We've been asked for a crewed rescue submersible that docks on the escape hatch of a sunken submarine and brings people up, trip after trip. We'd build about one a year. It has to work at 500 m with two pilots and carry 19 survivors per trip, who may come aboard at up to 5 bar and must stay at that pressure while the pilots don't. No umbilical. A mission is 12 hours, and if the boat gets stuck everyone needs another 96 hours of air. If all the power dies, the crew must still be able to get it to the surface.

The submarine's rescue seat is a flat ring, at most 1,130 mm inside and at least 1,650 mm outside, flat within 3.2 mm. The wreck may lie at up to 35 degrees. The boat needs 3 knots ahead and must hold over the hatch in three quarters of a knot across. It also has to clear debris: hold 100 kg at 1.5 m from wherever that gear is mounted, and cut 38 mm wire rope. The mother ship sets the rest: 9.6 m long and 3.5 m wide in the cradle with everything stowed, and 28 t on a single hook, people included. Allow a factor of two for the sea.

Aim for a build cost under 12 million euros. We're a heavy fabrication and machining firm with paint and assembly halls. Around us are foundries, forges, metal spinners, plastics and rubber moulders, composite shops, electronics assemblers and the usual subsea equipment vendors, and we can hire a pressure test tank. I'd rather buy proven units than develop our own. Send me a concept with the numbers, and say plainly where it falls short.

# The design

**What 500 m and a tilted wreck ask for**

Sea pressure is 1,025 × 9.81 × 500 = 5.03 MPa. The other governing cases are 5 bar inside the chamber on deck, 28 t at 2 g on one hook, and a seat at 35°.

**1. One cylinder, two compartments.** The chamber needs about 9.4 m³. Spheres of the same 1.72 m bore hold 2.7 m³ each, so four would take 7 m of a 9.6 m boat; the cylinder takes 4 m. A single sphere of that volume is 2.6 m across and leaves no room abeam for 0.6 m battery pods. So I use a cylinder with a conical bulkhead, pilots ahead and survivors aft.

**2. Ordinary steel, more of it.** The shell is 25 mm S355: 5.03 × 872.5 / 25 = 175 MPa, half of yield. High-yield submarine steel would allow a thinner shell, but it costs more to buy and qualify. The cost aim decides for S355. T frames stand mostly 425 mm apart. Estimated collapse is 940 m between frames and 830 m in the tower and keel bays, still to be proved.

**3. A skirt that the sea clamps.** The foot's face runs from 1,337 to 1,513 mm diameter, inside the seat's 1,130 to 1,650. The rubber seal stands 4 mm proud, more than the 3.2 mm flatness error. Pumped dry, the sea presses with π/4 × 1.425² × 5.03 = 8 MN, so no clamps are needed. The pumps give 60 bar against the sea's 50.

**4. Hatches the sea shuts.** Dome, keel and stern lids seat inward. On deck, 5 bar inside pushes the keel and stern lids outward with about 170 kN each, so both have a screw-down strongback. Openings are 600 mm, narrowed to 510 mm across the steel hatches' latch tabs and to 490 mm at the dome's locking knob.

**Staying upright, then tilting on purpose**

**5. Batteries outside, in aluminium.** Eight 17 kWh batteries lie in two pods, which saves cabin room and lets them be dropped. The pods are 610 × 30 mm 6061-T6 pipe: 5.03 × 305 / 30 = 51 MPa, with buckling near 21 MPa, so they need no frames. A steel pod with a 15 mm wall would weigh 350 kg more. Letting one go would heel the boat about 16°; an aluminium one, about 45 kg in water, heels it only a few degrees. Each hangs on one pin, so one pull frees it.

**6. Water as trim and as survivors.** Bench tanks and bags hold about 1,975 l, more than the survivors' 1,450 kg. Buoyancy acts 65 mm above gravity, so righting is 27,500 × 0.065 = 1,790 kg m. Moving 1,500 kg m of water aft gives atan(1,500 / 1,790) = 40° bow up. The skirt is round, so the boat takes a slope heading uphill. A sliding steel weight adds about 8° of heel.

**Thrust, planes and arm**

**7. Two swivelling main thrusters.** One propeller on the centreline would block the stern hatch. Two sit outboard, on stocks held above and below. At 5.2 kN each stock sees 2.6 kN × 331 mm on 50 mm diameter, 70 MPa; a single stock would see 5.2 kN × 415 mm at its bush, 176 MPa. The propeller takes an estimated 200 N m at 900 rpm and the motor gives 212. That is only 6% more, so the torque must be measured on a trial propeller before the blades are ordered. Opposed taper roller bearings carry the thrust.

**8. Steering.** If a quarter of the thrust acted sideways 0.36 m behind the swivel, it would ask 470 N m; the cylinder gives 900. The bow planes use the same cylinder. A stalled plane asks about 115 N m at 3 knots, against 850.

**9. Four small hydraulic thrusters.** Bow and stern units push sideways. Two amidships tilt, and their thrust passes through the tilt axis, so the 900 N m actuator turns only against weight and drag. Each motor uses 16 cm³ × 1,250 rpm = 20 l/min. All four take the two power packs' full 80 l/min, so the arm slows while they run flat out.

**10. Arm.** At full stretch 100 kg at the fingertips asks the shoulder for 1,700 N m of 3,350 and the elbow for 1,140 of 1,700; the rest carries the arm itself. The wrist pitch needs 390 of 510. With the boat tilted 20° the load alone asks the slew for about 610 of 900, so heavy lifts are made near level. Links are stainless plate on pins in bronze bushes. A bought cutter on the bow band handles the wire rope.

**11. Lifting.** A 150 × 170 × 20 box beam spans the inner lugs. 549 kN × 695 / 4 gives about 235 MPa, below S355's yield.

**How one boat a year is made**

- Hull courses: plate cut, rolled as half shells and bevelled. Open halves let frames and bulkhead drop in. Alternate courses are turned 8° to stagger the long seams.
- Heads, skirt, bulkhead and hatch dishes: spun over mandrels.
- Seats and flanges: cut from plate with 5 mm to mill off after welding, because welding distorts them. Steel O-ring faces are to be nickel plated; the model gives them only paint so far.
- Brackets, ribs, saddles and arm plates: laser or plasma cut.
- Ducts: spun as cups, with the floor cut out.
- Propeller blades and small propellers: investment cast stainless, for their twist.
- Large fairings: 6 mm ASA sheet bent over a form; nose, cheeks and tail are thermoformed. The six bent fairings have only two radii, so two forms serve them.
- Bought: windows, batteries, motors, rams, actuators, valve packs, pumps, bottles and syntactic foam.

**Lines through the hull**

- Each pod feeds a 278 V bus. Main motor and power pack draw 72 + 54 = 126 A, behind 160 A fuses and a 200 A pull-apart connector.
- Pipes through the shell for gas, sea water and hand-pump oil have a stop valve inside.
- Hoses to the arm and cables to the swivels hang in loops for the full travel.
- A hand pump has its own lines to the drop weight, pod releases, buoy and skirt flood valve.

**Order of assembly and service**

1. Weld lower half shells, frames, bulkhead, upper halves, trunks and heads, then all lugs. Weld the keel trunk and neck from both sides before the seat closes them.
2. Machine the sealing faces, pressure test with the openings blanked off, paint.
3. Fit the cabins through the 730 mm bow and 940 mm stern openings. The 700 mm lids would not pass a hatch.
4. Fit bow window, keel hatch, stern door and skirt.
5. Hang weights, bottles and foam; fit hydraulics, bow frame, thrusters and pods.
6. Add fairings, deck, bow guard, dome, planes, stern cages and arm; fill with oil, weigh and trim.

For service a pod comes off on its pin, its battery tray slides out of one end, and the cages unbolt.

**Check against the brief**

- 500 m: membrane stress met by calculation, with 175 MPa in the shell and at most 5.03 × 713 / (20 × cos 35°) = 219 MPa in the heads' cones, against a yield of 345; collapse depth to be tested.
- 19 survivors and two pilots: not shown for weight. The estimate takes 1,450 / 19 = 76 kg each, and the total is still to be weighed. There is 334 mm of cushion each, so some must sit on the floor; to be tried with people. The manifold has 18 masks for 19: missed by one. It must be bought with 19.
- 5 bar chamber: to be pressure tested.
- 12 h mission: 136 kWh allows 11 kW on average, or 3.4 h at full main power, or 2.5 h with the tilting pair taking half of the power packs' 30 kW as well; to be tested. How many trips that gives isn't shown: each trip's transit, holding and pumping must be added up, and the charging time between missions worked out.
- 96 h reserve: 80,000 l of oxygen gives 35 l per person-hour over 108 h against about 28 needed, met. Carbon dioxide absorbent is missed: even at 0.05 kg per person-hour it comes to 113 kg, the two scrubbers weigh 56 kg together, and there is no store for spares yet. Each cabin needs one, sized for its own people and filled with lithium hydroxide: soda lime weighs over three times as much and would break the 28 t. Emergency batteries give 75 W against 74 W of load, so a cold battery would miss it. Larger ones must be chosen by their capacity when cold and aged.
- Surfacing without power: the drop weight sheds about 550 kg in water; to be tested.
- Rescue seat: met in size, with 68 mm to spare outside and 103 mm inside. The first seal isn't shown: until the pumps draw, only thrust presses the solid rubber across gaps of up to 3.2 mm. That force and the leakage must be worked out, and a soft lip added if the pumps can't keep up.
- 35° slope: met by calculation at 40°, bow up only; bow down reaches 14°. This holds only while buoyancy acts less than 1,500 / (27,500 × tan 35°) = 78 mm above gravity. The 65 mm must be proved by inclining the boat with the added parts aboard, and foam moved lower if it comes out too large. Trim once survivors replace the water is to be tested.
- 3 knots: drag is about 8.5 kN against 10.4 kN of estimated thrust, which falls as speed rises. At 900 rpm the 300 mm pitch advances 4.5 m/s, so 1.54 m/s takes about a third and leaves 6.8 kN: missed by the main pair alone. The tilting pair must push ahead too, adding about 2.2 kN. That makes 9.0 kN, only 6% over an estimated drag, so the drag must be measured on a towed model before the blades' pitch is settled.
- Cross current: about 2 kN against 3.4 kN; to be tested.
- 100 kg at 1.5 m: met in joint torque with the boat near level. The load hangs 5.9 m ahead of the centre of buoyancy and would pitch the boat atan(590 / 1,790) = 18° bow down, so water must go aft first; to be tested. 38 mm rope: met by the cutter's rating.
- Length: met, about 9.5 m with the arm slewed aside. Width: met at 3.2 m, or 3.4 m with the thrusters at 20°, where the ducts swing 0.1 m outside their cages.
- 28 t: estimated at 27.5 t with people, before the added absorbent, batteries, clamp rim and skirt ring. The boat floats no more than 27.5 t, so they need extra foam of about half their own weight: the 0.5 t left allows 0.32 t of parts; to be weighed. Factor of two on the hook: met by calculation in the beam; lugs and welds to be proof tested.
- Cost: not costed, so the 12 million euros aren't shown to be kept. Vendors' prices and our own hours must be added up before release. S355, pipe pods, bent sheet and bought units serve it.

Two points still open, and between them one trade-off I accept:

- The open keel hatch clears the seat by only 26 mm. The submarine's lid must open first, and one hinged level with the seat can foul. A straight ring between skirt and foot must be sized to clear the lids of the submarines served; it adds height. Higher up it would bring the skirt's cone down against the open hatch.
- The air tanks hold only 2.2% of displacement, so freeboard is low and the boat is lifted with its hatches shut.
- The clamp for moving survivors under pressure to a deck chamber is not designed yet. One that cannot open under pressure must be bought and the stern door given a rim for it, or nobody at 5 bar can leave the boat.

The parts I ask for above are not yet in the model that follows. I won't release it without them, so I need the lids' sizes first.

design.py (build123d, millimetres) builds the pieces and their assembly, and ends with product, the parts list, where each made piece names the folder of its shop programs. Its other words: bodies: what moves as one, the first standing still; joins: how the copies of a body hold; joints: a tree, each at 0 in the pose drawn; stops: copies that meet at the end of a range; loops: pins that close a linkage; cables: drawn only; order: each copy with the way it comes from, and how far; show: about six seconds of the product at work; yearly: how many are made in a year; spec: the ratings, loads, sizes and flows of such a product; drives: what moves each axis; tools: tool points with their payload; balances: it walks, flies, swims or balances. Part 1 of 7:

FILE: design.py
"""Crewed submarine rescue submersible: 9.6 m, 28 t, 500 m. x runs aft, y to starboard, z up from the skirt's seal."""

import math
from bisect import bisect
from contextlib import contextmanager
from functools import partial

from build123d import *


PORT, STARBOARD = SIDES = (-1, 1)
ROOT = 0.1  # root gap of welds on curved plate
FACING = 5  # milled off each sealing face after welding
PITCH = {3: 0.5, 6: 1, 8: 1.25, 10: 1.5, 12: 1.75, 16: 2, 20: 2.5, 24: 3, 48: 5}  # ISO 261 coarse threads
CLEAR = {3: 3.4, 6: 6.6, 8: 9, 10: 11, 12: 13.5, 16: 17.5, 20: 22}  # ISO 273 clearance holes


def cone_depth(radius, arc, mouth):
    """From the rim of a dished end to where its cone has narrowed to that radius."""
    return round(radius / math.sin(math.radians(arc)) - mouth / math.tan(math.radians(arc)), 1)


# Pressure hull: 175 MPa in the shell at 500 m. It collapses at 940 m between the frames, and at 830 m in the bays of tower and keel.
AXIS = 1760
HULL_IN, HULL_T, HEAD_T, PIPE_T, TRUNK_T = 860, 25, 20, 30, 40  # plate and pipe walls
HULL_R, HEAD_R = HULL_IN + HULL_T, HULL_IN + HEAD_T
HULL_FORE, STRAKE, KEEL_STRAKE = 1380, 1340, 1500  # the girth seams stay clear of the frames
SEAMS = [HULL_FORE, HULL_FORE + STRAKE, HULL_FORE + 2 * STRAKE, HULL_FORE + 2 * STRAKE + KEEL_STRAKE]
HULL_AFT = SEAMS[-1] + STRAKE
SEAM_BEVEL, SEAM_LAND, SEAM_R = 30, 3, HULL_IN + HULL_T / 2  # ISO 9692-1 double V, back gouged and welded through
STAGGER = 8  # every second course is turned so far, which sets its long seams 120 aside
HEAD_ARC = 35  # the heads run on from their sphere as a cone
HEAD_BORE, COLLAR_R, COLLAR_L = 490, 530, 20
HEAD_L = cone_depth(HEAD_R, HEAD_ARC, COLLAR_R - PIPE_T)
STERN_TRUNK_X, STERN_TRUNK_L, STERN_TRUNK_R = HULL_AFT + HEAD_L, 650, COLLAR_R - PIPE_T + HEAD_T
TRUNK_IN, STERN_RING_T, STERN_RING_L, STERN_RING_LAP = STERN_TRUNK_R - HEAD_T, 30, 130, 30
DOOR_CONE, DOOR_BORE = [(322, 0), (502, 180)], 343
DOOR_L = round(DOOR_CONE[1][0] - DOOR_BORE + HULL_T * math.sqrt(2) + ROOT, 1)
FRAME_PITCH, FRAME_BAR, FRAME_T, KEEL_FRAME_T = 425, 80, 12, 25  # T frames
FRAMES = [2220 + FRAME_PITCH * k for k in range(2)] + [3400 + FRAME_PITCH * k for k in range(9) if k != 3]
BOW_FRAME_OFF = 58  # from the bow head's seam to its frame
BULKHEAD_X, BULKHEAD_T = 2860, 25
BULKHEAD = [(310, 0), (HULL_IN - ROOT - BULKHEAD_T / 3, 190)]
TRUNK_R, TRUNK_L, MANWAY, SEAT_T = 360, 200, 600, 45
COAMING_X = BULKHEAD_X + round(BULKHEAD[1][1] * (TRUNK_R - BULKHEAD[0][0]) / (BULKHEAD[1][0] - BULKHEAD[0][0]), 1)
TOWER_X, TOWER_Z, TOWER_L = 1780, 2460, 385
PENETRATOR_X, PENETRATOR_ANGLES = 2400, (78, 84, 90, 96, 102)
HULL_VALVE_X, HULL_VALVE_ANGLES, GLAND_T, STEM_L = (2310, 2480), (72, 79, 86, 94, 101, 108), 25, 75
CHAMBER_VALVE_X, CHAMBER_VALVE_ANGLES = 5360, (80, 90, 100)  # mask dump, exhaust and relief

# Skirt; its foot and seal suit the ANEP-85 rescue seat of 1,130 to 1,650 mm
SKIRT_X, SKIRT_R, SKIRT_ARC, SKIRT_TOP = 4675, 727, 30, 825
FOOT_R, FOOT_W, FOOT_T = 712.5, 88, 65
SEAL_D, SEAL_W, SEAL_T, SEAL_GROOVE, SEAL_LAND = 1425, 44.5, 20, 66, 16
NECK_R = 550
MATING_D, MATING_BORE, MATING_CIRCLE, MATING_BOLTS, FLANGE_T = 1240, 1000, 1180, 12, 35
SKIRT_Z = SEAL_T - SEAL_LAND + FOOT_T
MATING_Z = round(SKIRT_Z + cone_depth(SKIRT_R, SKIRT_ARC, MATING_BORE / 2) + ROOT + FLANGE_T, 1)

# O-rings (bore, cord), squeezed by a fifth with the steel faces shut, and flat gaskets
MATING_SEAL, HATCH_SEAL, POD_SEAL, GROOVE_W, GROOVE_DEPTH = (1090, 10), (646, 10), (570, 6), 1.3, 0.8
DOVETAIL_MOUTH, DOVETAIL_ANGLE, DROP_HOLE = 9, 60, 17
GASKET, SQUEEZED = 4, 3

# Windows (outer radius, wall, flange radius, ring radius, bolt, bolts) and hatches
WINDOW_X = HULL_FORE - HEAD_L - COLLAR_L - SEAT_T
WINDOW, DOME = (440, 70, 470, 530, 16, 16), (370, 55, 388, 430, 12, 12)
PANE_FLANGE, RETAINER_T, PANE_ROOM = 25, 15, 2
WINDOW_SEAL, DOME_SEAL, CUSHION_W = (880, 6), HATCH_SEAL, 12
LID_R, LID_T, DOME_RIM_T, DISH_R, DISH_T, DISH_ARC = 350, 45, 25, 500, 20, 35
HINGE_OUT, HINGE_Z, HINGE_ARM_Y, HINGE_LUG_Y, HINGE_FLATS, LID_EAR, SEAT_EAR = 50, 45, 94, 115, 22, 204, 290
HINGE_FOOT, HINGE_FOOT_H, HINGE_SCREWS, DOME_HINGE = 120, 15, 96, DOME[3] + 10
TAB_X, TAB_W, STRONGBACK_R, DOG_X = 255, 130, 285, 240
SPINDLE_D, SPINDLE_THREAD, SPINDLE_NUT, BOSS_R, BOSS_Z, WHEEL_Z = 50, 48, (75, 72), 80, (87, 155), (-55, 174)
VIEWPORT_R, VIEWPORT_CIRCLE, VIEWPORT_H, PORT_LEAN = 80, 140, 45, 21

# Battery pods and gas bottles
POD_Y, POD_Z, POD_X, POD_L, POD_R, POD_T = 1255, 945, 1810, 4880, 305, 30
POD_FLANGE_D, POD_BORE, POD_CIRCLE, POD_SCREWS, CAP_R, CAP_T, CAP_FLANGE_T = 660, 556, 612, 8, 255, 20, 25
BAND_X, BAND_PITCH, BANDS, BAND_H, BAND_W = 2215, 505, 9, 12, 20
FENDER_X, FENDER_L, SKID_ANGLE = 1870, 4800, -66
TRAY_Z, TRAY_W, TRAY_T, BATTERY_PITCH, BATTERY_OFF = -170, 432, 12, 1110, 190
TRAY_PLAY = 5  # to each cap, and in the fork at the fore screw
TRAY_L = POD_L + 2 * (FLANGE_T - TRAY_PLAY)
POD_SADDLES, STRUT_X, POD_PIN = (1990, 6060), 4170, (1290, 1330)
BOTTLE_Y, BOTTLE_Z, BOTTLE_R, STRAP_Z, STRAP_SPAN = 1150, 1530, 175, 1400, 410
AIR_X, AIR_L, OXYGEN_X, OXYGEN_L = 1290, 2400, 4260, 1420
LINER_T, LINER_SQUEEZE, STRAP_W, STRAP_T = 6, 1, 40, 4
CLAMP_R = BOTTLE_R + LINER_T - LINER_SQUEEZE
BOTTLE_SADDLES = (2080, 2500, 3300, 4550, 5350)
KEEL_BOTTLE_X, KEEL_BOTTLE_Z, KEEL_SADDLE_Y = (2875, 3340), 680, 300  # two more oxygen bottles lie across the keel

# Fairings: a quarter round each side, about y = SHOULDER_Y
SHOULDER_Y, CROWN_Z, FORE_R, AFT_R, SKIN = 290, 2850, 640, 700, 6
FAIRING_X = (1070, 3640, 4640, 6980)
FORE_HEM, MID_HEM, AFT_HEM, FAIRING_TOP = 2060, 1810, 2010, 74
FORE_RIBS, MID_RIBS, AFT_RIBS, RIB_T = (1750, 2320, 3540), (3740, 4050, 4350), (4840, 6060, 6860), 20
BAY, BAY_R, CABLE_WAY, HOSE_WAY = (670, 2520), 115, (535, 2700), (874, 2360)
AIR_TANK = [(832, 2095), (721, 2372, 700), (465, 2527, 26), (465, 2640, 26), (742, 2640, 26), (912, 2449, 600), (912, 2095)]
AIR_TANK_T, AIR_TANK_END, AIR_TANK_BOLTS = 3, 6, [(420, 2610), (640, 2680)]
CHEEK_L, NOSE_X, NOSE_TOP, NOSE_HEM, TUNNEL = 720, 20, 2870, 2330, (280, 2620)
NOSE_COVER_X, NOSE_COVER_L, NOSE_COVER_RAKE, NOSE_COVER = 650, 700, 60, [(0, 0), (200, 0), (175, 25), (0, 25)]
DRAFT, CLEAT_X, BLEND_ARC, TAIL_BLEND_L = 3, 1160, 52, 850
NOSE_RELIEF = [(720, NOSE_HEM), (FAIRING_X[0] - 2, 2590)]
TAIL_X, TAIL_L, TAIL_W, TAIL_HEM, TAIL_TOP, TAIL_POSTS = 6990, 1700, 1400, 2450, 2850, (7900, 8300)
PANEL_X, PANEL_L, PANEL_R, PANEL_T, PANEL_ARC = (1510, 2570, 4660, 5800), 900, 925, 25, (-24, 18)
POCKET_OFF, POCKET_W, POCKET_SILL = 200, 250, 2

# Deck
DECK_X, DECK_W, DECK_T = (2200, 4420, 6980), 940, 10
DECK_UNDER, DECK_SCREW_Y, RAIL_Y, RAIL_L = CROWN_Z - DECK_T, 420, 455, 1880
TREAD_PITCH = 160
TREADS = [2400 + TREAD_PITCH * k for k in range(9)] + [5355, 5620, 6330, 6930]
LIFT_X, LIFT_Z, LIFT_LUGS, GUIDES = 4500, 3000, (360, 440), (3910, 5070)
BUOY_X, BUOY_R, SPOOL_X, SPOOL_Z, SPOOL_R = 6040, 135, 6580, 3020, 140
MAST_X, MAST_RAKE, MAST_L, MAST_D = 6760, 26, 1260, 34
LANE_X, LANE_PITCH, LANE_UNITS, LANE_Y, LANE_RAIL = 2680, 495, 9, 300, (30, 70)  # equipment under the deck
LANE_Z = AXIS + math.sqrt(HULL_R ** 2 - (LANE_Y - LANE_RAIL[0] / 2) ** 2) + LANE_RAIL[1]

# Guards
BOW_RAKE, CRADLE_OFF, CRADLE_T = 12, 285, 40
BAND_Z, BOW_BAND = 235, [(-12, -955), (-740, -955, 500), (-1150, -460, 120), (-1150, 460, 120), (-740, 955, 500), (-12, 955)]
HOOP_Y, HOOP_Z, HOOP_LEAN, HOOP_D, HOOP_FOOT_T = 383, 2360, 5, 50, 10
HOOP = [(-4, 0), (-4, 430, 350), (1080, 1015, 2300), (2250, 1015, 100), (2250, (CROWN_Z + HOOP_FOOT_T - HOOP_Z) / math.cos(math.radians(HOOP_LEAN)))]
FRAME_Z, RUNNER_Y, FRAME_BOX = 950, 640, (50, 100, 5)
BUMPER = [(230, 900), (-60, 900, 160), (-60, -1110, 200), (470, -1110, 160), (860, -690.3, 160), (1060, -690.3)]
RUNNER = [(-35, FRAME_Z), (1100, FRAME_Z, 400), (1950, 1060)]
CAGE_D, CAGE_Z = 60, (1312, 2360)
CAGE = [(6010, 844), (7200, 1570, 1500), (8850, 1570, 130), (8850, 480)]

# Stern frame and main thrusters
STERN_X, STERN_T, STERN_SPLIT = 7780, 25, 1440
SWIVEL_X, SWIVEL_Y, SWIVEL_RANGE, THRUST_Z = 8270, 1230, 20, 1820
BEAM_ANGLE, BEAM_H, BEAM_T, BEAM_Z = 36, 150, 20, (1250, 2240)
STOCK_D, BUSH_D, BUSH_FLANGE, HOUSING_D, TILLER, HUB_L, HUB_PIN = 50, 60, 5, 100, 130, 56, 39
MOTOR_R, MOTOR_BORE, MOTOR_L, MOTOR_Z, MOTOR_CIRCLE = 115, 95, 270, -390, 210
BODY_R, BODY_END, CARRIER_CIRCLE, SOCKET_FLAT, SOCKET_FLOOR = 90, 110, 150, 84, 36
SHAFT_D, SHAFT_Z, SHAFT_L, SHAFT_PILOT, KEY_Z, KEY = 50, -440, 838, 6, (-255, 330), (14, 9, 80)  # DIN 6885 A keys
BEARING, SHIM_T, END_PLAY = (50, 90, 21.75), 1.5, 0.15  # ISO 355 taper roller 30210
MAIN_DUCT_Z, MAIN_DUCT_R, MAIN_DUCT_T = 480, 310, 12
MAIN_DUCT = [(0, 0), (MAIN_DUCT_R, 0, 24), (MAIN_DUCT_R, 245, 120), (332, 300)]
BLADES, BLADE_Z, BLADE_EDGE, HUB_R = 4, 360, 3, 65
MAIN_PITCH, MAIN_BLADE = 300, [(45, 90, 23), (180, 190, 14), (305, 235, 6)]  # radius, chord, thickness

# Auxiliary thrusters and bow planes
DUCT_R, DUCT_T, DUCT_Z, DUCT_FOOT, FOOT_BOLTS = 190, 10, -100, 235, 110
DUCT = [(0, 0), (DUCT_R, 0, 20), (DUCT_R, 155, 80), (206, 195)]
SMALL_PITCH, SMALL_BLADE = 210, [(26, 60, 17), (100, 115, 10), (187, 140, 5)]
TILT_AT, TILT_RISE, TILT_BASE = (4200, 1220, 2650), 30, 570
ACTUATOR_H, ACTUATOR_CIRCLE, OUTPUT_HOLES = 155, 192, (40, 120)
STERN_THRUSTER_Z = 1000
PLANE_X, PLANE_Z, PLANE_ROOT, PLANE_SPAN, PLANE_BEARING, PLANE_RANGE = 1270, 2275, 1030, 450, 810, 30
FOIL = [(700, 2.5), (60, 105, 1100), (-270, 50, 50), (-270, -50, 50), (60, -105, 1100), (700, -2.5)]

# Hydraulic cylinders: barrel, rod, closed length, stroke. The ends of the strokes are the joints' stops.
STEERING_RAM, ARM_RAM, WRIST_RAM = (50, 25, 310, 131), (69, 25, 308, 132), (50, 20, 207, 77)
RAM_REACH, PIN = 375, 20
PIN_BUSH, PIN_PRESS = PIN + 3, 0.03

# Manipulator, in its own upright plane
ARM_Y, SLEW_X, SLEW_Z = 500, 90, 900
SHOULDER, UPPER_ARM, ARM_RISE = (0, 1175), 580, 44
FOREARM_X, BARREL_TOP, BARREL_L, BARREL_D = -630, 1490, 305, 185
WRIST, WRIST_PITCH, WRIST_LINK, WRIST_MOTOR_L, WRIST_HOLES = (-690, 865), 35, 75, 100, (70, 30)
INNER_Y, INNER_T, OUTER_Y, OUTER_T, DISC_T = 42.5, 15, 59, 12, 15
SHOULDER_CRANK, ELBOW_CRANK, WRIST_CRANK = (-42, -74), (-20, 73), (49, 9)
SHOULDER_RAM_AT, ELBOW_RAM_AT, WRIST_RAM_AT = (-373, -60), (-210, 70), (55, 245)
FINGER_OFF, FINGER_Z, FINGER_L, FINGER_T, JAW_W, JAW_SWING = 43, 112, 135, 12, 45, 15

# Trim gear
ROLL_X, ROLL_Z, ROLL_SLABS, SLAB_T, ROLL_TRAVEL, ROLL_RAILS, HANGER_Y = 6500, 600, 10, 50, 300, 480, 780
DROP_X, DROP_Z, DROP_SLABS, DROP_PIN = 3750, 700, 5, 780
TIE_X, TIE_Z, TIE_HANGER_T = 2330, 800, 12

# Foam floats (length, width, height)
FLOAT_DENSITY = 0.36  # kg a litre
KEEL_FLOAT, STERN_FLOAT, BILGE_FLOAT, FLOAT_GAP = (690, 1260, 460), (820, 1400, 460), (1170, 280, 640), 12
TRUNK_FLOAT, TAIL_FLOAT, HEAD_FLOAT = (1180, 250, 550), (400, 1280, 380), (400, 1280, 380)
KEEL_FLOAT_X, KEEL_FLOAT_Z, BILGE_FLOAT_X, BILGE_FLOAT_Y, BILGE_FLOAT_Z = (5680, 7345), 860, (4265, 5445), 780, 1120
TRUNK_FLOAT_AT, TAIL_FLOAT_Z = (655, 1825), 2625
NUT_POCKET_D, NUT_POCKET = 80, 90  # under the bilge floats
END_FLOAT, SADDLE_FLOAT, SADDLE_FLOAT_Z = (400, 760, 230), (400, 1040, 380), 2205
SHOULDER_L, AFT_SHOULDER_L, SHOULDER_HEM, SHOULDER_ANGLE, FLOAT_GRIP = 370, 760, 2065, 26, 25
SHOULDER_FLOATS = [("Shoulder float", x, SHOULDER_L) for x in (4595, *[5420 + k * (SHOULDER_L + 5) for k in (-1, 0, 1)])] + [("Aft shoulder float", 6460, AFT_SHOULDER_L)]

# Cabins
FLOOR_Z, FLOOR_T, FLOOR_W, BENCH_Z, TANK_T, BELLY_T, CUSHION_T = 1085, 10, 450, 1355, 4, 5, 40
FLOOR_SCREW_Y, TANK_SCREW_Y, LONG_BENCH, SHORT_BENCH = 100, 252, 1265, 840
TANK = [(230, FLOOR_Z + 2), (292, FLOOR_Z + 2, 8), (292, BENCH_Z - 2, 8), (622, BENCH_Z - 2)]
BELLY = [(294, FLOOR_Z + 16), (616, BENCH_Z - TANK_T)]
SHELF_Z, SHELF_Y, UNIT_HOLES, CONSOLE_X, CONSOLE_L, CONSOLE_BRACKETS = 1500, 630, 200, 1725, 600, 450
CONSOLE = [(780, SHELF_Z + 1.5), (480, SHELF_Z + 1.5, 5.5), (480, 1700, 5.5), (620, 1700, 5.5), (620, 1980)]
BOARD, BOARD_HOLES = (160, 100, 1.6), (150, 90)
PILOT_X, PILOT_Y, PILOT_BEAM, PEDESTAL = 1720, 200, 1440, 80

# Materials and finishes
STEEL = "structural steel S355"
STAINLESS, PLATE, BAR, RUBBER = "stainless steel 316", "aluminium 5052-H32", "aluminium 6061-T6", "rubber NBR"
LAMINATE = "ASA"
WHITE, SILVER, GREY, DARK, BLACK = "#f2f4f5 paint", "#cfd2d2 paint", "#979ea3 paint", "#45494b paint", "#18191a paint"
RED, OLIVE, ORANGE, BRIGHT = "#cc1f30 paint", "#4d4a22 paint", "#e2541e paint", "stainless steel"

X, Y, Z = Vector(1, 0, 0), Vector(0, 1, 0), Vector(0, 0, 1)
ON_BASE = (Align.CENTER, Align.CENTER, Align.MIN)
PIECES, MAKERS = {}, {}
HOLES = []  # each drilled hole as it is drawn, for the jig


# Drawing aids

def polar(radius, angle, centre=(0, 0)):
    return centre[0] + radius * math.cos(math.radians(angle)), centre[1] + radius * math.sin(math.radians(angle))


def frame(origin, z=Z, x=None):
    return Location(Plane(origin, x_dir=x, z_dir=z))


def across(x, side=STARBOARD):
    """A station: the sketch's x runs outboard and its y up."""
    return frame((x, 0, 0), X * side, Y * side)


def along(y):
    """An upright plane: the sketch's x runs aft and its y up."""
    return frame((0, y, 0), -Y, X)


def radial(radius, angle, z=0, centre=(0, 0)):
    return frame((*polar(radius, angle, centre), z), (*polar(1, angle), 0), Z)


def circle_of(count, diameter, z=0, start=0):
    return [Pos(*polar(diameter / 2, start + 360 * k / count), z) for k in range(count)]


def grid_of(length, width, z=0):
    return [Pos(x, y, z) for x in sorted({-length / 2, length / 2}) for y in sorted({-width / 2, width / 2})]


def under(places):
    return [at * Rot(180, 0, 0) for at in places]


def on_edge(*spots):
    return [frame((x, y, 0), Y) for x, y in spots]


def course(corners, closed=False):
    """Lines and arcs through corners (x, y) or (x, y, radius)."""
    spots, runs = [Vector(*c[:2]) for c in corners], []
    for k, (corner, spot) in enumerate(zip(corners, spots)):
        if len(corner) == 2:
            runs.append([spot])
            continue
        back, on = (spots[k - 1] - spot).normalized(), (spots[(k + 1) % len(spots)] - spot).normalized()
        half, radius = math.radians(back.get_angle(on)) / 2, corner[2]
        leg = radius / math.tan(half)
        runs.append([spot + back * leg, spot + (back + on).normalized() * (radius / math.sin(half) - radius), spot + on * leg])
    edges = []
    for run, following in zip(runs, runs[1:] + [runs[0] if closed else None]):
        if len(run) == 3:
            edges.append(Edge.make_three_point_arc(*run))
        if following and (following[0] - run[-1]).length > 1e-6:
            edges.append(Edge.make_line(run[-1], following[0]))
    return edges


def outline(*corners):
    face = Face(Wire(course(corners, closed=True)))
    return face if face.normal_at().Z > 0 else -face


def beside(corners, offset):
    """The same course, moved to its left."""
    spots = [Vector(*c[:2]) for c in corners]
    lefts = [Z.cross((b - a).normalized()) for a, b in zip(spots, spots[1:])]
    moved = []
    for corner, spot, a, b in zip(corners, spots, lefts[:1] + lefts, lefts + lefts[-1:]):
        spot = spot + (a + b) * (offset / (1 + a.dot(b)))
        moved.append((spot.X, spot.Y, *[r - math.copysign(1, a.cross(b).Z) * offset for r in corner[2:]]))
    return moved


def strip(corners, thickness):
    """The section of a bent sheet about its middle line."""
    return outline(*beside(corners, thickness / 2), *beside(corners, -thickness / 2)[::-1])


def sector(inner, outer, start, end, centre=(0, 0)):
    a, b = ([polar(r, angle, centre) for angle in (start, (start + end) / 2, end)] for r in (inner, outer))
    return Face(Wire([Edge.make_line(a[0], b[0]), Edge.make_three_point_arc(*b), Edge.make_line(b[2], a[2]), Edge.make_three_point_arc(*a[::-1])]))


def half_section(corners):
    """Corners (radius, z) of a round piece."""
    return Plane.XZ * outline(*corners)


def pierce(diameter, *spots):
    with Locations(*(spots or [(0, 0)])):
        Circle(diameter / 2, mode=Mode.SUBTRACT)


def hexagon(flats, mode=Mode.ADD):
    RegularPolygon(flats / 2, 6, major_radius=False, mode=mode)


def saddle_on_hull(radius=HULL_R):
    pierce(2 * (radius + ROOT), (0, AXIS))


def drum(diameter, start, end, at=Location(), mode=Mode.ADD):
    with Locations(at * Pos(0, 0, min(start, end))):
        Cylinder(diameter / 2, abs(end - start), align=ON_BASE, mode=mode)


def block(length, width, start, end, at=Location(), mode=Mode.ADD):
    with Locations(at * Pos(0, 0, start)):
        Box(length, width, end - start, align=ON_BASE, mode=mode)


def drill(diameter, depth, places, finish="drill"):
    """Through holes, each going down from its place; finish is drill, ream or tap."""
    with Locations(*[at * Pos(0, 0, -depth - 1) for at in places]):
        Cylinder(diameter / 2, depth + 2, align=ON_BASE, mode=Mode.SUBTRACT)
    HOLES.extend((at, diameter, depth, finish) for at in places)


def tap(size, depth, places):
    """Blind threads, drilled three pitches deeper."""
    core, floor = (size - PITCH[size]) / 2, -depth - 3 * PITCH[size]
    section = half_section([(0, 1), (size / 2, 1), (size / 2, -depth), (core, -depth), (core, floor), (0, floor - 0.6 * core)])
    with Locations(*places):
        add(Solid.revolve(section, 360, Axis.Z), mode=Mode.SUBTRACT)
    HOLES.extend((at, size, depth, "blind tap") for at in places)


def rolled_opening(radius, shell_radius, at):
    """A round opening toward +y in a shell about z. Its edge stands square to the plate."""
    rim = [polar(radius, angle) for angle in range(0, 360, 10)]
    wires = [Wire([Edge.make_spline([Vector(y * math.tan(math.asin(x / shell_radius)), y, z) for x, z in rim], periodic=True, parameters=list(range(37)))])
             for y in (0.8 * shell_radius, 1.1 * shell_radius)]
    add(at * Solid.make_loft(wires, ruled=True), mode=Mode.SUBTRACT)


def seal_groove(seal, z):
    """In the face at z. The sea presses the ring against its inner wall."""
    bore, cord = seal
    inner, outer, floor = bore / 2, bore / 2 + GROOVE_W * cord, z - GROOVE_DEPTH * cord
    revolve(half_section([(inner, floor), (outer, floor), (outer, z), (inner, z)]), Axis.Z, mode=Mode.SUBTRACT)


def dovetail_groove():
    """Keeps a hatch's O-ring in the face at z = 0. The cutter enters at the drop hole."""
    middle, depth, mouth = sum(HATCH_SEAL) / 2, GROOVE_DEPTH * HATCH_SEAL[1], DOVETAIL_MOUTH / 2
    floor = mouth + depth / math.tan(math.radians(DOVETAIL_ANGLE))
    revolve(half_section([(middle - floor, -depth), (middle + floor, -depth), (middle + mouth, 0), (middle - mouth, 0)]), Axis.Z, mode=Mode.SUBTRACT)
    drum(DROP_HOLE, -depth, 0, Pos(0, middle), Mode.SUBTRACT)


def ring(outside, bore, height, holes=(), hole=0):
    with BuildPart() as part:
        with BuildSketch():
            Circle(outside / 2)
            if bore:
                pierce(bore)
        extrude(amount=height)
        if holes:
            drill(hole, height, [Pos(0, 0, height) * at for at in holes])
    return part.part


def turned(profile):
    with BuildPart() as part:
        revolve(half_section(profile), Axis.Z)
    return part.part


def flat_bar(width, height, length):
    with BuildPart() as part:
        with BuildSketch():
            Rectangle(width, height)
        extrude(amount=length)
    return part.part


def bar_section(width, height, wall):
    if not height:
        Circle(width / 2)
        pierce(width - 2 * wall)
    elif wall:
        RectangleRounded(width, height, 2 * wall)
        RectangleRounded(width - 2 * wall, height - 2 * wall, wall, mode=Mode.SUBTRACT)
    else:
        Rectangle(width, height)


def bent_bar(corners, width, height=0, wall=0):
    """Round tube, box tube or flat bar bent along a course."""
    path = course(corners)
    with BuildPart() as part:
        with BuildSketch(Plane(path[0] @ 0, x_dir=Z.cross(path[0] % 0), z_dir=path[0] % 0)):
            bar_section(width, height, wall)
        sweep(path=Wire(path))
    return part.part


def listed(**entry):
    def enter(make):
        folder = make.__name__.removeprefix("make_")
        name = folder.replace("_", " ").capitalize()
        MAKERS[name], PIECES[name] = make, entry if "bought" in entry else {"folder": folder, **entry}
        return make
    return enter


def made(material, finish, **more):
    return listed(material=material, finish=finish, **more)


def bought(name, finish, kilograms, material=STAINLESS, **more):
    return listed(bought=name, finish=finish, grams=round(1000 * kilograms), material=material, **more)


def threads(size, depth, places, male=False, pitch=None):
    return [{"male": male, "d": size, "pitch": pitch or PITCH[size], "from": at.position, "to": (at * Pos(0, 0, -depth)).position} for at in places]


def stem_thread(size, length):
    return threads(size, length, [Pos()], male=True)


# Pressure hull

def seam_wedges(root, level=0, inward=1):
    """What a double V takes off an edge at y = level, each side of the land at x = root."""
    run, rise = polar(20, SEAM_BEVEL)
    lands = [(root + way * SEAM_LAND / 2, way * run) for way in SIDES]
    return [outline((x, level), (x + out, level - inward), (x + out, level + inward * rise)) for x, out in lands]


def bevel_long_seams(root, length):
    for wedge in seam_wedges(root) + seam_wedges(-root):
        extrude(wedge, length, Z, mode=Mode.SUBTRACT)


def bevel_girth_seam(level, inward):
    for wedge in seam_wedges(SEAM_R, level, inward):
        revolve(Plane.XZ * wedge, Axis.Z, mode=Mode.SUBTRACT)


def rolled_plate(length, opening_at=None):
    with BuildPart() as part:
        extrude(sector(HULL_IN, HULL_R, 0, 180), length, Z)
        if opening_at:
            rolled_opening(TRUNK_R + ROOT, HULL_IN, Pos(0, 0, opening_at))
    return part.part


def strake(length, opening_at=None, penetrators=()):
    with BuildPart() as part:
        add(rolled_plate(length, opening_at))
        bevel_long_seams(SEAM_R, length)
        bevel_girth_seam(0, 1)
        bevel_girth_seam(length, -1)
        if penetrators:
            drill(25, HULL_T, penetrators)
    return part.part


PENETRATORS = [radial(HULL_R, angle, PENETRATOR_X - HULL_FORE) for angle in PENETRATOR_ANGLES]
HULL_VALVES = [radial(HULL_R, angle, x - HULL_FORE) for x in HULL_VALVE_X for angle in HULL_VALVE_ANGLES]
CHAMBER_VALVES = [radial(HULL_R, angle, CHAMBER_VALVE_X - SEAMS[2]) for angle in CHAMBER_VALVE_ANGLES]
TOWER_PLATE, KEEL_PLATE = (STRAKE, TOWER_X - HULL_FORE), (KEEL_STRAKE, SKIRT_X - SEAMS[2])


@made(STEEL, DARK)
def make_hull_strake():
    return strake(STRAKE)


@made(STEEL, DARK)
def make_tower_strake():
    return strake(*TOWER_PLATE, PENETRATORS + HULL_VALVES)


@made(STEEL, DARK)
def make_keel_strake():
    return strake(*KEEL_PLATE)


@made(STEEL, DARK)
def make_valve_strake():
    return strake(KEEL_STRAKE, penetrators=CHAMBER_VALVES)


GLAND_BOSS = [(0, 0), (31, 0), (32, 1), (32, GLAND_T - 1), (31, GLAND_T), (0, GLAND_T)]


@made(STAINLESS, BRIGHT)
def make_gland_boss():
    """A turned face for a fitting's O-ring, and a diameter of thread."""
    with BuildPart() as part:
        revolve(half_section(GLAND_BOSS), Axis.Z)
        drill(24, GLAND_T, [Pos(0, 0, GLAND_T)], "tap")
    return part.part


FRAME_IN = HULL_IN - FRAME_BAR - FRAME_T - 2 * ROOT
HOOK_ANGLE = 42
FRAME_HOOK = radial(FRAME_IN, HOOK_ANGLE, 22) * Rot(180, 0, 0)  # takes a ballast bag, a lamp or the intercom


def frame_web(flange, shell=HULL_IN):
    return ring(2 * (shell - ROOT), 2 * (FRAME_IN + flange + ROOT), FRAME_T)


def frame_flange(thickness):
    with BuildPart() as part:
        add(ring(2 * (FRAME_IN + thickness), 2 * FRAME_IN, FRAME_BAR))
        drill(10, thickness, [Pos(0, 0, FRAME_BAR / 2) * Rot(0, turn, 0) * FRAME_HOOK for turn in (0, 180)], "tap")
    return part.part


@made(STEEL, WHITE)
def make_frame_web():
    return frame_web(FRAME_T)


@made(STEEL, WHITE)
def make_bow_frame_web():
    return frame_web(FRAME_T, round(math.sqrt(HULL_IN ** 2 - BOW_FRAME_OFF ** 2), 1))


@made(STEEL, WHITE)
def make_frame_flange():
    return frame_flange(FRAME_T)


@made(STEEL, WHITE)
def make_keel_frame_web():
    return frame_web(KEEL_FRAME_T)


@made(STEEL, WHITE)
def make_keel_frame_flange():
    """The frames each side of the keel trunk take the skirt's thrust."""
    return frame_flange(KEEL_FRAME_T)


def dished_end(radius, arc, bore=HEAD_BORE):
    """A zone of a sphere below its rim at z = 0, and the cone that runs on from it to the bore."""
    knee = polar(radius - HEAD_T / 2, -arc)
    with BuildPart() as part:
        with BuildSketch(Plane.XZ):
            add(sector(radius - HEAD_T, radius, -arc, 0))
            add(strip([knee, polar(radius, -arc - 90, knee)], HEAD_T))
            Rectangle(2 * bore, 6 * radius, mode=Mode.SUBTRACT)
        revolve(axis=Axis.Z)
    return part.part


def spun_shell(mandrel, thickness, bore):
    with BuildPart() as part:
        with BuildSketch(Plane.XZ):
            add(strip(beside(mandrel, -thickness / 2), thickness))
            Rectangle(2 * bore, 2000, mode=Mode.SUBTRACT)
        revolve(axis=Axis.Z)
    return part.part


def head(bore):
    with BuildPart() as part:
        add(dished_end(HEAD_R, HEAD_ARC, bore))
        bevel_girth_seam(0, -1)
    return part.part


@made(STEEL, SILVER)
def make_hull_head():
    return head(HEAD_BORE)


BULKHEAD_LINE = course(BULKHEAD)[0]
BULKHEAD_GLANDS = [Rot(0, 0, angle) * Location(Plane.YZ) * frame(BULKHEAD_LINE @ 0.6, Z.cross(BULKHEAD_LINE % 0)) for angle in (0, -15, -25, 180)]  # power, air, oxygen, water


@made(STEEL, WHITE)
def make_bulkhead():
    with BuildPart() as part:
        add(spun_shell(BULKHEAD, BULKHEAD_T, TRUNK_R - TRUNK_T))
        drill(24, BULKHEAD_T, BULKHEAD_GLANDS, "tap")
    return part.part


@made(STEEL, WHITE)
def make_window_collar():
    return ring(2 * COLLAR_R, 2 * (COLLAR_R - PIPE_T), COLLAR_L)


@made(STEEL, GREY)
def make_stern_trunk():
    return ring(2 * STERN_TRUNK_R, 2 * (STERN_TRUNK_R - HEAD_T), STERN_TRUNK_L)


@made(STEEL, SILVER)
def make_stern_head():
    """The whole wall of its mouth bears on the stern ring."""
    return head(TRUNK_IN)


@made(STEEL, WHITE)
def make_stern_ring():
    """Lies under the joint of cone and trunk, backs their weld and takes the cone's inward thrust: under 160 MPa at 500 m"""
    return ring(2 * (TRUNK_IN - ROOT), 2 * (TRUNK_IN - ROOT - STERN_RING_T), STERN_RING_L)


@made(STEEL, WHITE)
def make_hatch_trunk():
    return ring(2 * TRUNK_R, 2 * (TRUNK_R - TRUNK_T), TRUNK_L)


@made(STEEL, GREY)
def make_tower():
    return ring(2 * TRUNK_R, 2 * (TRUNK_R - TRUNK_T), TOWER_L)


MATING_HOLES = circle_of(MATING_BOLTS, MATING_CIRCLE, start=15)


def round_roots(radius, width):
    """Where a tab of that width leaves a circle."""
    fillet([v for v in vertices() if abs(math.hypot(v.X, v.Y) - radius) < 0.01 and abs(abs(v.Y) - width / 2) < 0.01], 5)


def manway(*tabs, bore=MANWAY):
    """The opening, with a latch tab that reaches in to each x."""
    pierce(bore)
    for x in tabs:
        root = math.copysign(bore / 2 + 5, x)
        add(outline((x, -TAB_W / 2, 6), (root, -TAB_W / 2), (root, TAB_W / 2), (x, TAB_W / 2, 6)))
        round_roots(bore / 2, TAB_W)


@made(STEEL, GREY)
def make_sealing_flange():
    """On the stern trunk and on the skirt."""
    with BuildPart() as part:
        add(ring(MATING_D, MATING_BORE, FLANGE_T))
        seal_groove(MATING_SEAL, FLANGE_T)
        drill(20, FLANGE_T, under(MATING_HOLES), "tap")
    return part.part


@made(STEEL, GREY)
def make_mating_flange():
    """On the stern door and on the skirt's neck."""
    return ring(MATING_D, MATING_BORE, FLANGE_T, MATING_HOLES, CLEAR[20])


@made(STEEL, GREY)
def make_door_cone():
    """Leads the stern hatch's 1.9 MN out to the trunk, at 160 MPa."""
    return spun_shell(DOOR_CONE, HULL_T, DOOR_BORE)


def hinge_screws(lid_radius):
    return [Pos(-lid_radius - HINGE_OUT, 0) * at for at in grid_of(HINGE_SCREWS, 2 * HINGE_LUG_Y)]


SKIRT_CAMERA_AT = Pos(*polar(440, 95))


@made(STEEL, GREY)
def make_mating_ring():
    """Seat of the keel hatch. With the trunk, the neck and the shell it forms a box round the opening."""
    with BuildPart() as part:
        with BuildSketch():
            Circle(NECK_R - PIPE_T - ROOT)
            manway(-TAB_X, TAB_X)
        extrude(amount=-SEAT_T)
        dovetail_groove()
        tap(16, 24, [SKIRT_CAMERA_AT])
        tap(10, 18, hinge_screws(LID_R))
    return part.part


NECK_Z = MATING_Z + FLANGE_T
SKIRT_PORT_Z = (NECK_Z + SKIRT_TOP) / 2
SKIRT_PORTS = [radial(NECK_R, angle, SKIRT_PORT_Z) for angle in (60, 120)]  # aft the suction; forward the flood valve, or the camera's cable


NECK_PLATE = 400


def neck_plate():
    inner, angles = NECK_R - PIPE_T, range(-10, 191, 10)
    heights = [AXIS - math.sqrt((HULL_R + ROOT) ** 2 - polar(inner, angle)[1] ** 2) for angle in angles]
    cope = [Edge.make_spline([Vector(*polar(radius, angle), z) for angle, z in zip(angles, heights)]) for radius in (inner - 10, NECK_R + 10)]
    with BuildPart() as part:
        extrude(Pos(0, 0, NECK_Z) * sector(inner, NECK_R, 0, 180), NECK_PLATE, Z)
        add(Solid.extrude(Face.make_surface_from_curves(*cope), Z * NECK_PLATE), mode=Mode.SUBTRACT)
    return part.part


@made(STEEL, WHITE)
def make_skirt_neck():
    """One half. It is coped to the shell, and so leads the 4.7 MN of a mated skirt straight into the hull."""
    with BuildPart() as part:
        add(neck_plate())
        bevel_long_seams(NECK_R - PIPE_T / 2, NECK_Z + NECK_PLATE)
        drill(25, PIPE_T, SKIRT_PORTS)
    return part.part


@made(STEEL, WHITE)
def make_skirt():
    return dished_end(SKIRT_R, SKIRT_ARC)


SEAL_VENTS = circle_of(8, SEAL_D + (SEAL_W + SEAL_GROOVE) / 2, start=22.5)


@made(STEEL, WHITE)
def make_skirt_foot():
    """Drawn with its face up. The vents let the sea in behind the seal."""
    with BuildPart() as part:
        add(ring(2 * FOOT_R + FOOT_W, 2 * FOOT_R - FOOT_W, FOOT_T))
        with BuildSketch(Plane.XY.offset(FOOT_T)):
            Circle((SEAL_D + SEAL_GROOVE) / 2)
            pierce(SEAL_D - SEAL_GROOVE)
        extrude(amount=-SEAL_LAND, mode=Mode.SUBTRACT)
        drill(9.5, FOOT_T + FACING, under(SEAL_VENTS))
    return part.part


@made(RUBBER, "black rubber")
def make_skirt_seal():
    """Squeezed by a fifth when the foot meets the seat and takes the 8 MN."""
    return ring(SEAL_D + SEAL_W, SEAL_D - SEAL_W, SEAL_T)


DIP_D, DIP_WALL, DIP_ANGLE = 30, 3, 85
DIP_R, DIP_OFF = FOOT_R - FOOT_W / 2, DIP_D / 2 + ROOT
DIP_KNEE, DIP_TOP = ((r - DIP_OFF, SKIRT_Z + cone_depth(SKIRT_R - HEAD_T - DIP_OFF, SKIRT_ARC, r - DIP_OFF)) for r in (DIP_R, HEAD_BORE))
DIP_PIPE = [(DIP_KNEE[0], 12), (*DIP_KNEE, 400), DIP_TOP]


@made(STAINLESS, WHITE)
def make_dip_pipe():
    """Lies along the skirt's wall, and draws the water down to 8 above the submarine's seat."""
    return bent_bar(DIP_PIPE, DIP_D, wall=DIP_WALL)


# Windows, to ASME PVHO-1. The acrylic bears on its greased steel seat, and an O-ring in the seat seals it.

def pane_bolts(window, z=0):
    *_, flange, rim, _, count = window
    return circle_of(count, flange + rim, z, 180 / count)


def pane(window):
    radius, wall, flange, *_ = window
    with BuildPart() as part:
        with BuildSketch(Plane.XZ):
            add(sector(radius - wall, radius, 0, 90))
            add(outline((radius - 10, 0), (flange, 0), (flange, PANE_FLANGE - SQUEEZED), (radius - 10, PANE_FLANGE - SQUEEZED)))
        revolve(axis=Axis.Z)
    return part.part


def pane_gasket(window):
    """A narrow cushion between lip and retainer, which centres the window in its spacer: a tenth of the screws' load squeezes it, and the spacer takes the rest."""
    outside = 2 * (window[2] + PANE_ROOM)
    return ring(outside, outside - 2 * CUSHION_W, GASKET)


def pane_ring(window, bore, height):
    """Acrylic outgrows steel by 0.9 on the bow window's radius between shop and tropical deck."""
    return ring(2 * window[3], 2 * (bore + PANE_ROOM), height, pane_bolts(window), CLEAR[window[4]])


@bought("cast acrylic hemisphere window 880 x 70, flanged, PVHO-1", "clear", 90, "acrylic")
def make_bow_window():
    return pane(WINDOW)


@bought("cast acrylic hemisphere window 740 x 55, flanged, PVHO-1", "clear", 50, "acrylic")
def make_dome():
    return pane(DOME)


WINDOW_BORE = 730


@made(STEEL, WHITE)
def make_window_ring():
    """Welded behind the seat, which the window's 3 MN would otherwise twist."""
    return ring(WINDOW_BORE + 2 * TRUNK_T, WINDOW_BORE, 140)


@made(STEEL, WHITE)
def make_window_seat():
    with BuildPart() as part:
        add(ring(2 * WINDOW[3], WINDOW_BORE, SEAT_T))
        seal_groove(WINDOW_SEAL, SEAT_T)
        tap(WINDOW[4], 26, pane_bolts(WINDOW, SEAT_T))
    return part.part


@made(RUBBER, "black rubber")
def make_window_gasket():
    return pane_gasket(WINDOW)


@made(STEEL, DARK)
def make_window_spacer():
    return pane_ring(WINDOW, WINDOW[2], PANE_FLANGE)


@made(STAINLESS, BRIGHT)
def make_window_retainer():
    return pane_ring(WINDOW, WINDOW[0], RETAINER_T)


@made(RUBBER, "black rubber")
def make_dome_gasket():
    return pane_gasket(DOME)


@made(PLATE, WHITE)
def make_dome_spacer():
    return pane_ring(DOME, DOME[2], PANE_FLANGE)


@made(PLATE, "aluminium")
def make_dome_retainer():
    return pane_ring(DOME, DOME[0], RETAINER_T)


# Hatches: the seat's face is z = 0 and the hinge lies toward -x. The lid bears on the seat each side of its O-ring.
# Dome, keel and stern hatch keep the sea out, and it presses them shut. The bulkhead hatch holds the chamber's 5 bar.
# The tower hatch keeps waves out of the cabin while the dome is open.

def hatch_seat(lid_radius, *tabs):
    with BuildPart() as part:
        with BuildSketch():
            Circle(DOME[3])
            add(outline((0, -SEAT_EAR / 2), (0, SEAT_EAR / 2), (-lid_radius - 120, SEAT_EAR / 2, 40), (-lid_radius - 120, -SEAT_EAR / 2, 40)))
            round_roots(DOME[3], SEAT_EAR)
            manway(*tabs)
        extrude(amount=-SEAT_T)
        dovetail_groove()
        tap(10, 18, hinge_screws(lid_radius))
    return part.part


def lid_rim(radius, hinge, bore, thickness, *tabs):
    with BuildPart() as part:
        with BuildSketch():
            Circle(radius)
            add(outline((0, -LID_EAR / 2), (0, LID_EAR / 2), (-hinge - 5, LID_EAR / 2), (-hinge - 5, -LID_EAR / 2)))
            round_roots(radius, LID_EAR)
            manway(*tabs, bore=bore)
        extrude(amount=thickness)
    return part.part


@made(STEEL, WHITE)
def make_hatch_seat():
    return hatch_seat(LID_R, -TAB_X, TAB_X)


@made(STEEL, RED)
def make_dome_seat():
    with BuildPart() as part:
        add(hatch_seat(DOME_HINGE, DOG_X - 35))
        drill(PIN + 0.5, SEAT_T, [Pos(DOG_X, 0)])
    return part.part


@made(STEEL, WHITE)
def make_hatch_rim():
    return lid_rim(LID_R, LID_R, 540, LID_T)


DOME_BORE, GRIP_D, GRIP_ARC = MANWAY + 20, 14, 14
DOME_GRIP = [(*polar(DOME_BORE / 2 - inward, way * GRIP_ARC), *bend) for way in SIDES for inward, *bend in ((60, 28), (ROOT,))[::way]]


@made(STEEL, SILVER)
def make_dome_rim():
    """The whole lid weighs 120 kg, and asks 560 N m of its hinge."""
    with BuildPart() as part:
        add(lid_rim(DOME[3], DOME_HINGE, DOME_BORE, DOME_RIM_T, DOG_X + 27))
        seal_groove(DOME_SEAL, DOME_RIM_T)
        drill(DOME[4], DOME_RIM_T, pane_bolts(DOME, DOME_RIM_T), "tap")
    return part.part


@made(STEEL, SILVER)
def make_dome_grip():
    return bent_bar(DOME_GRIP, GRIP_D, wall=2)


DISH_AT = Pos(0, 0, LID_T + ROOT - DISH_R * math.cos(math.radians(DISH_ARC))) * Rot(180, 0, 0)
VIEWPORT_AT, EQUALISER_AT = (Rot(180, 0, angle) * Rot(0, PORT_LEAN, 0) * Pos(0, 0, DISH_R + DISH_T) for angle in (0, 90))


@made(STEEL, WHITE)
def make_hatch_dish():
    with BuildPart() as part:
        with BuildSketch(Plane.XZ):
            add(sector(DISH_R, DISH_R + DISH_T, -90, DISH_ARC - 90))
            Rectangle(2 * (BOSS_R + ROOT), 4 * DISH_R, mode=Mode.SUBTRACT)
        revolve(axis=Axis.Z)
        drill(25, DISH_T, [VIEWPORT_AT])
        drill(CLEAR[20], DISH_T, [EQUALISER_AT])
    return part.part


VIEWPORT_CONE = [(52, VIEWPORT_H - SQUEEZED), (22, VIEWPORT_H - SQUEEZED - 30)]
VIEWPORT_TRAVEL = 4  # the seat's cone runs on so far past the window, which the sea wedges into it, to ASME PVHO-1
VIEWPORT_THROAT = tuple(size - VIEWPORT_TRAVEL for size in VIEWPORT_CONE[1])
EQUALISER_R, EQUALISER_H, EQUALISER_CORE = 30, 20, (20 - PITCH[20]) / 2


def dish_fall(radius):
    """How far the dish's outside falls away under a boss at that radius."""
    return round(DISH_R + DISH_T - math.sqrt((DISH_R + DISH_T + ROOT) ** 2 - radius ** 2), 3)


def boss_foot(bore, radius):
    """Three points of the hollow, then its rim."""
    rim = radius - 2
    return [(r, -dish_fall(r)) for r in (bore, (bore + rim) / 2, rim)] + [(radius - 1, -dish_fall(rim)), (radius, 1 - dish_fall(rim))]


def hollowed_section(profile):
    return Plane.XZ * Face(Wire([Edge.make_three_point_arc(*profile[:3]), *course(profile[2:] + profile[:1])]))


VIEWPORT_BOSS = [*boss_foot(VIEWPORT_THROAT[0], VIEWPORT_R), (VIEWPORT_R, VIEWPORT_H - 1), (VIEWPORT_R - 1, VIEWPORT_H), (61, VIEWPORT_H),
                 (61, VIEWPORT_H - SQUEEZED), VIEWPORT_CONE[0], VIEWPORT_THROAT]
EQUALISER_BOSS = [*boss_foot(EQUALISER_CORE, EQUALISER_R), (EQUALISER_R, EQUALISER_H - 1), (EQUALISER_R - 1, EQUALISER_H), (EQUALISER_CORE, EQUALISER_H)]


@made(STAINLESS, WHITE)
def make_equaliser_boss():
    """Gives the valve's O-ring a flat face."""
    with BuildPart() as part:
        revolve(hollowed_section(EQUALISER_BOSS), Axis.Z)
        drill(20, EQUALISER_H, [Pos(0, 0, EQUALISER_H)], "tap")
    return part.part


@made(STAINLESS, WHITE)
def make_viewport_boss():
    with BuildPart() as part:
        revolve(hollowed_section(VIEWPORT_BOSS), Axis.Z)
        tap(8, 15, circle_of(3, VIEWPORT_CIRCLE, VIEWPORT_H))
    return part.part


@bought("conical acrylic viewport 104 x 30, 90 degrees, PVHO-1", "clear", 0.16, "acrylic")
def make_viewport():
    """Drawn on its film of grease."""
    return turned([(0, VIEWPORT_CONE[0][1]), *[(r - 0.05, z) for r, z in VIEWPORT_CONE], (0, VIEWPORT_CONE[1][1])])


@made(RUBBER, "black rubber")
def make_viewport_gasket():
    return ring(118, 90, GASKET)


@made(STAINLESS, BRIGHT)
def make_viewport_retainer():
    return ring(2 * VIEWPORT_R + 6, 86, 8, circle_of(3, VIEWPORT_CIRCLE), CLEAR[8])


@bought("hatch equalising valve M20, 70 bar, with face O-ring and a knob on each side", BRIGHT, 0.4, threads=threads(20, 22, [Pos()], male=True))
def make_equalising_valve():
    return turned([(0, -75), (8, -75), (8, -55), (4, -55), (4, -22), (10, -22), (10, 0), (17, 0), (17, 22), (4, 22), (4, 32), (20, 32), (20, 44), (0, 44)])


CATCH_HOLE, CATCH_D, CATCH_STROKE = Pos(50, 22), 12, 12
CATCH_AT = Rot(0, 0, 90) * CATCH_HOLE

@made(STEEL, GREY)
def make_hinge_arm():
    """About the pin. It butts on the rim's ear, and its heel meets the seat when the lid stands upright. The catch then drops into its hole."""
    with BuildPart() as part:
        with BuildSketch():
            add(outline((HINGE_OUT - 5, 1 - HINGE_Z), (HINGE_OUT - 5, 0), (66, 8, 8), (66, 64, 40), (-HINGE_Z, 64, 10), (-HINGE_Z, 5), (-22, -36, 20)))
            pierce(28)
        extrude(amount=10, both=True)
        drill(CATCH_D + 0.5, 20, [CATCH_HOLE * Pos(0, 0, 10)])
    return part.part


@made(STEEL, GREY)
def make_hinge_lug():
    """Screwed to the faced seat. Its hexagon takes the balance spring's torque."""
    toe, instep = HINGE_FOOT / 2, HINGE_FOOT_H - HINGE_Z
    with BuildPart() as part:
        with BuildSketch():
            add(outline((-toe, -HINGE_Z), (toe, -HINGE_Z), (toe, instep), (34, instep, 5), (30, 20, 28), (-3, 68, 16), (-38, 68, 16), (-38, instep, 1.5), (-toe, instep)))
            hexagon(HINGE_FLATS + 0.3, Mode.SUBTRACT)
        extrude(amount=10, both=True)
        drill(CLEAR[10], HINGE_FOOT_H, [frame((end * HINGE_SCREWS / 2, instep, 0), Y) for end in SIDES])
        drill(20, 20, [CATCH_AT * Pos(0, 0, 10)], "tap")
    return part.part


BALANCE = "weld-on counterbalance hinge 80 x 168, cam and spring, adjustable to 600 N m, with rotary damper"
CATCH = "spring index plunger M20, pin 12, stroke 12, with pull knob, A4"


@bought(CATCH, BRIGHT, 0.1, threads=stem_thread(20, 19))
def make_catch_body():
    with BuildPart() as part:
        add(fitting(24, 20, 22, 20, 19))
        drum(CATCH_D + 0.1, -19, 22, mode=Mode.SUBTRACT)
    return part.part


@bought(CATCH, BRIGHT, 0.08)
def make_catch_pin():
    """Drawn riding on the hinge arm. The whole 584 N m of an open lid shears it at 95 MPa."""
    tip = HINGE_ARM_Y - HINGE_LUG_Y
    return turned([(0, tip), (CATCH_D / 2 - 1, tip), (CATCH_D / 2, tip + 1), (CATCH_D / 2, 22 + CATCH_STROKE), (15, 22 + CATCH_STROKE), (15, 46, 4), (0, 46)])


@bought(BALANCE, BRIGHT, 4.6)
def make_balance_case():
    return ring(80, 40.1, 2 * HINGE_ARM_Y - 20)


@bought(BALANCE, BRIGHT, 1.1)
def make_balance_arbor():
    with BuildPart() as part:
        with BuildSketch():
            Circle(20)
            hexagon(HINGE_FLATS + 0.1, Mode.SUBTRACT)
        extrude(amount=HINGE_ARM_Y - 10.1, both=True)
    return part.part


@bought("hinge bolt, hexagon shank 22 x 250, M16, A4-80", BRIGHT, 0.95, threads=threads(16, 24, [Pos(0, 0, 274)], male=True))
def make_hinge_bolt():
    with BuildPart() as part:
        with BuildSketch():
            hexagon(HINGE_FLATS)
        extrude(amount=250)
        drum(34, -10, 0)
        drum(16, 250, 274)
    return part.part


# A steel lid is locked by a screw-down strongback, which holds the 170 kN of 5 bar behind it within 0.6 of its yield. Slackened, the strongback
# turns with the spindle until it meets the stop pin, clear of the seat's tabs.

SPINDLE_BOSS = [(26, BOSS_Z[0]), (114, BOSS_Z[0]), (115, BOSS_Z[0] + 1), (115, BOSS_Z[0] + 24), (114, BOSS_Z[0] + 25), (BOSS_R, BOSS_Z[0] + 25), (BOSS_R, BOSS_Z[1] - 1), (BOSS_R - 1, BOSS_Z[1]),
                (BUSH_D / 2 + 1, BOSS_Z[1]), (BUSH_D / 2, BOSS_Z[1] - 1), (BUSH_D / 2, BOSS_Z[0] + 10), (25.2, BOSS_Z[0] + 10), (25.2, BOSS_Z[0] + 1)]
STOP_PIN_AT = Pos((SPINDLE_NUT[0] + PIN) / 2 + 20, -(SPINDLE_NUT[0] + PIN) / 2 - 20, BOSS_Z[0] + 25)
COLLAR_Z, THREAD_Z, NUT_Z, STUB = BOSS_Z[1] + BUSH_FLANGE, (WHEEL_Z[0], 45), -45, 30
HATCH_SPINDLE = [(0, WHEEL_Z[0] - STUB), (14, WHEEL_Z[0] - STUB), (14.95, WHEEL_Z[0] - STUB + 1), (14.95, WHEEL_Z[0]), (21, WHEEL_Z[0]), (SPINDLE_THREAD / 2, WHEEL_Z[0] + 3),
                 (SPINDLE_THREAD / 2, 58), (SPINDLE_D / 2, 62), (SPINDLE_D / 2, COLLAR_Z), (36, COLLAR_Z), (36, WHEEL_Z[1]), (14.95, WHEEL_Z[1]), (14.95, WHEEL_Z[1] + STUB - 1),
                 (14, WHEEL_Z[1] + STUB), (0, WHEEL_Z[1] + STUB)]
WHEELS = [Pos(0, 0, WHEEL_Z[0]) * Rot(0, 180, 0), Pos(0, 0, WHEEL_Z[1])]


@made(STAINLESS, WHITE)
def make_spindle_boss():
    with BuildPart() as part:
        revolve(half_section(SPINDLE_BOSS), Axis.Z)
        drill(PIN - PIN_PRESS, 25, under([STOP_PIN_AT * Pos(0, 0, -25)]), "ream")
    return part.part


@made(STAINLESS, BRIGHT, threads=threads(SPINDLE_THREAD, THREAD_Z[1] - THREAD_Z[0], [Pos(0, 0, THREAD_Z[1])], male=True))
def make_hatch_spindle():
    """An end that stands in the sea has no wheel: its hole takes a tommy bar."""
    with BuildPart() as part:
        revolve(half_section(HATCH_SPINDLE), Axis.Z)
        drill(10, STUB, [at * radial(STUB / 2, 0, STUB / 2) for at in WHEELS], "ream")
    return part.part


COLLAR_SCREW = frame((32, 0, 9.5), Y)


@bought("slit clamping collar 50 x 78 x 19, A4", BRIGHT, 0.38, threads=threads(8, 19, [COLLAR_SCREW * Pos(0, 0, -1)]))
def make_spindle_collar():
    with BuildPart() as part:
        add(ring(78, SPINDLE_D, 19))
        block(30, 2, 0, 19, Pos(32, 0), Mode.SUBTRACT)
        for diameter, start in ((8, -40), (CLEAR[8], 0), (13.5, 8)):
            drum(diameter, start, 40, COLLAR_SCREW, Mode.SUBTRACT)
    return part.part
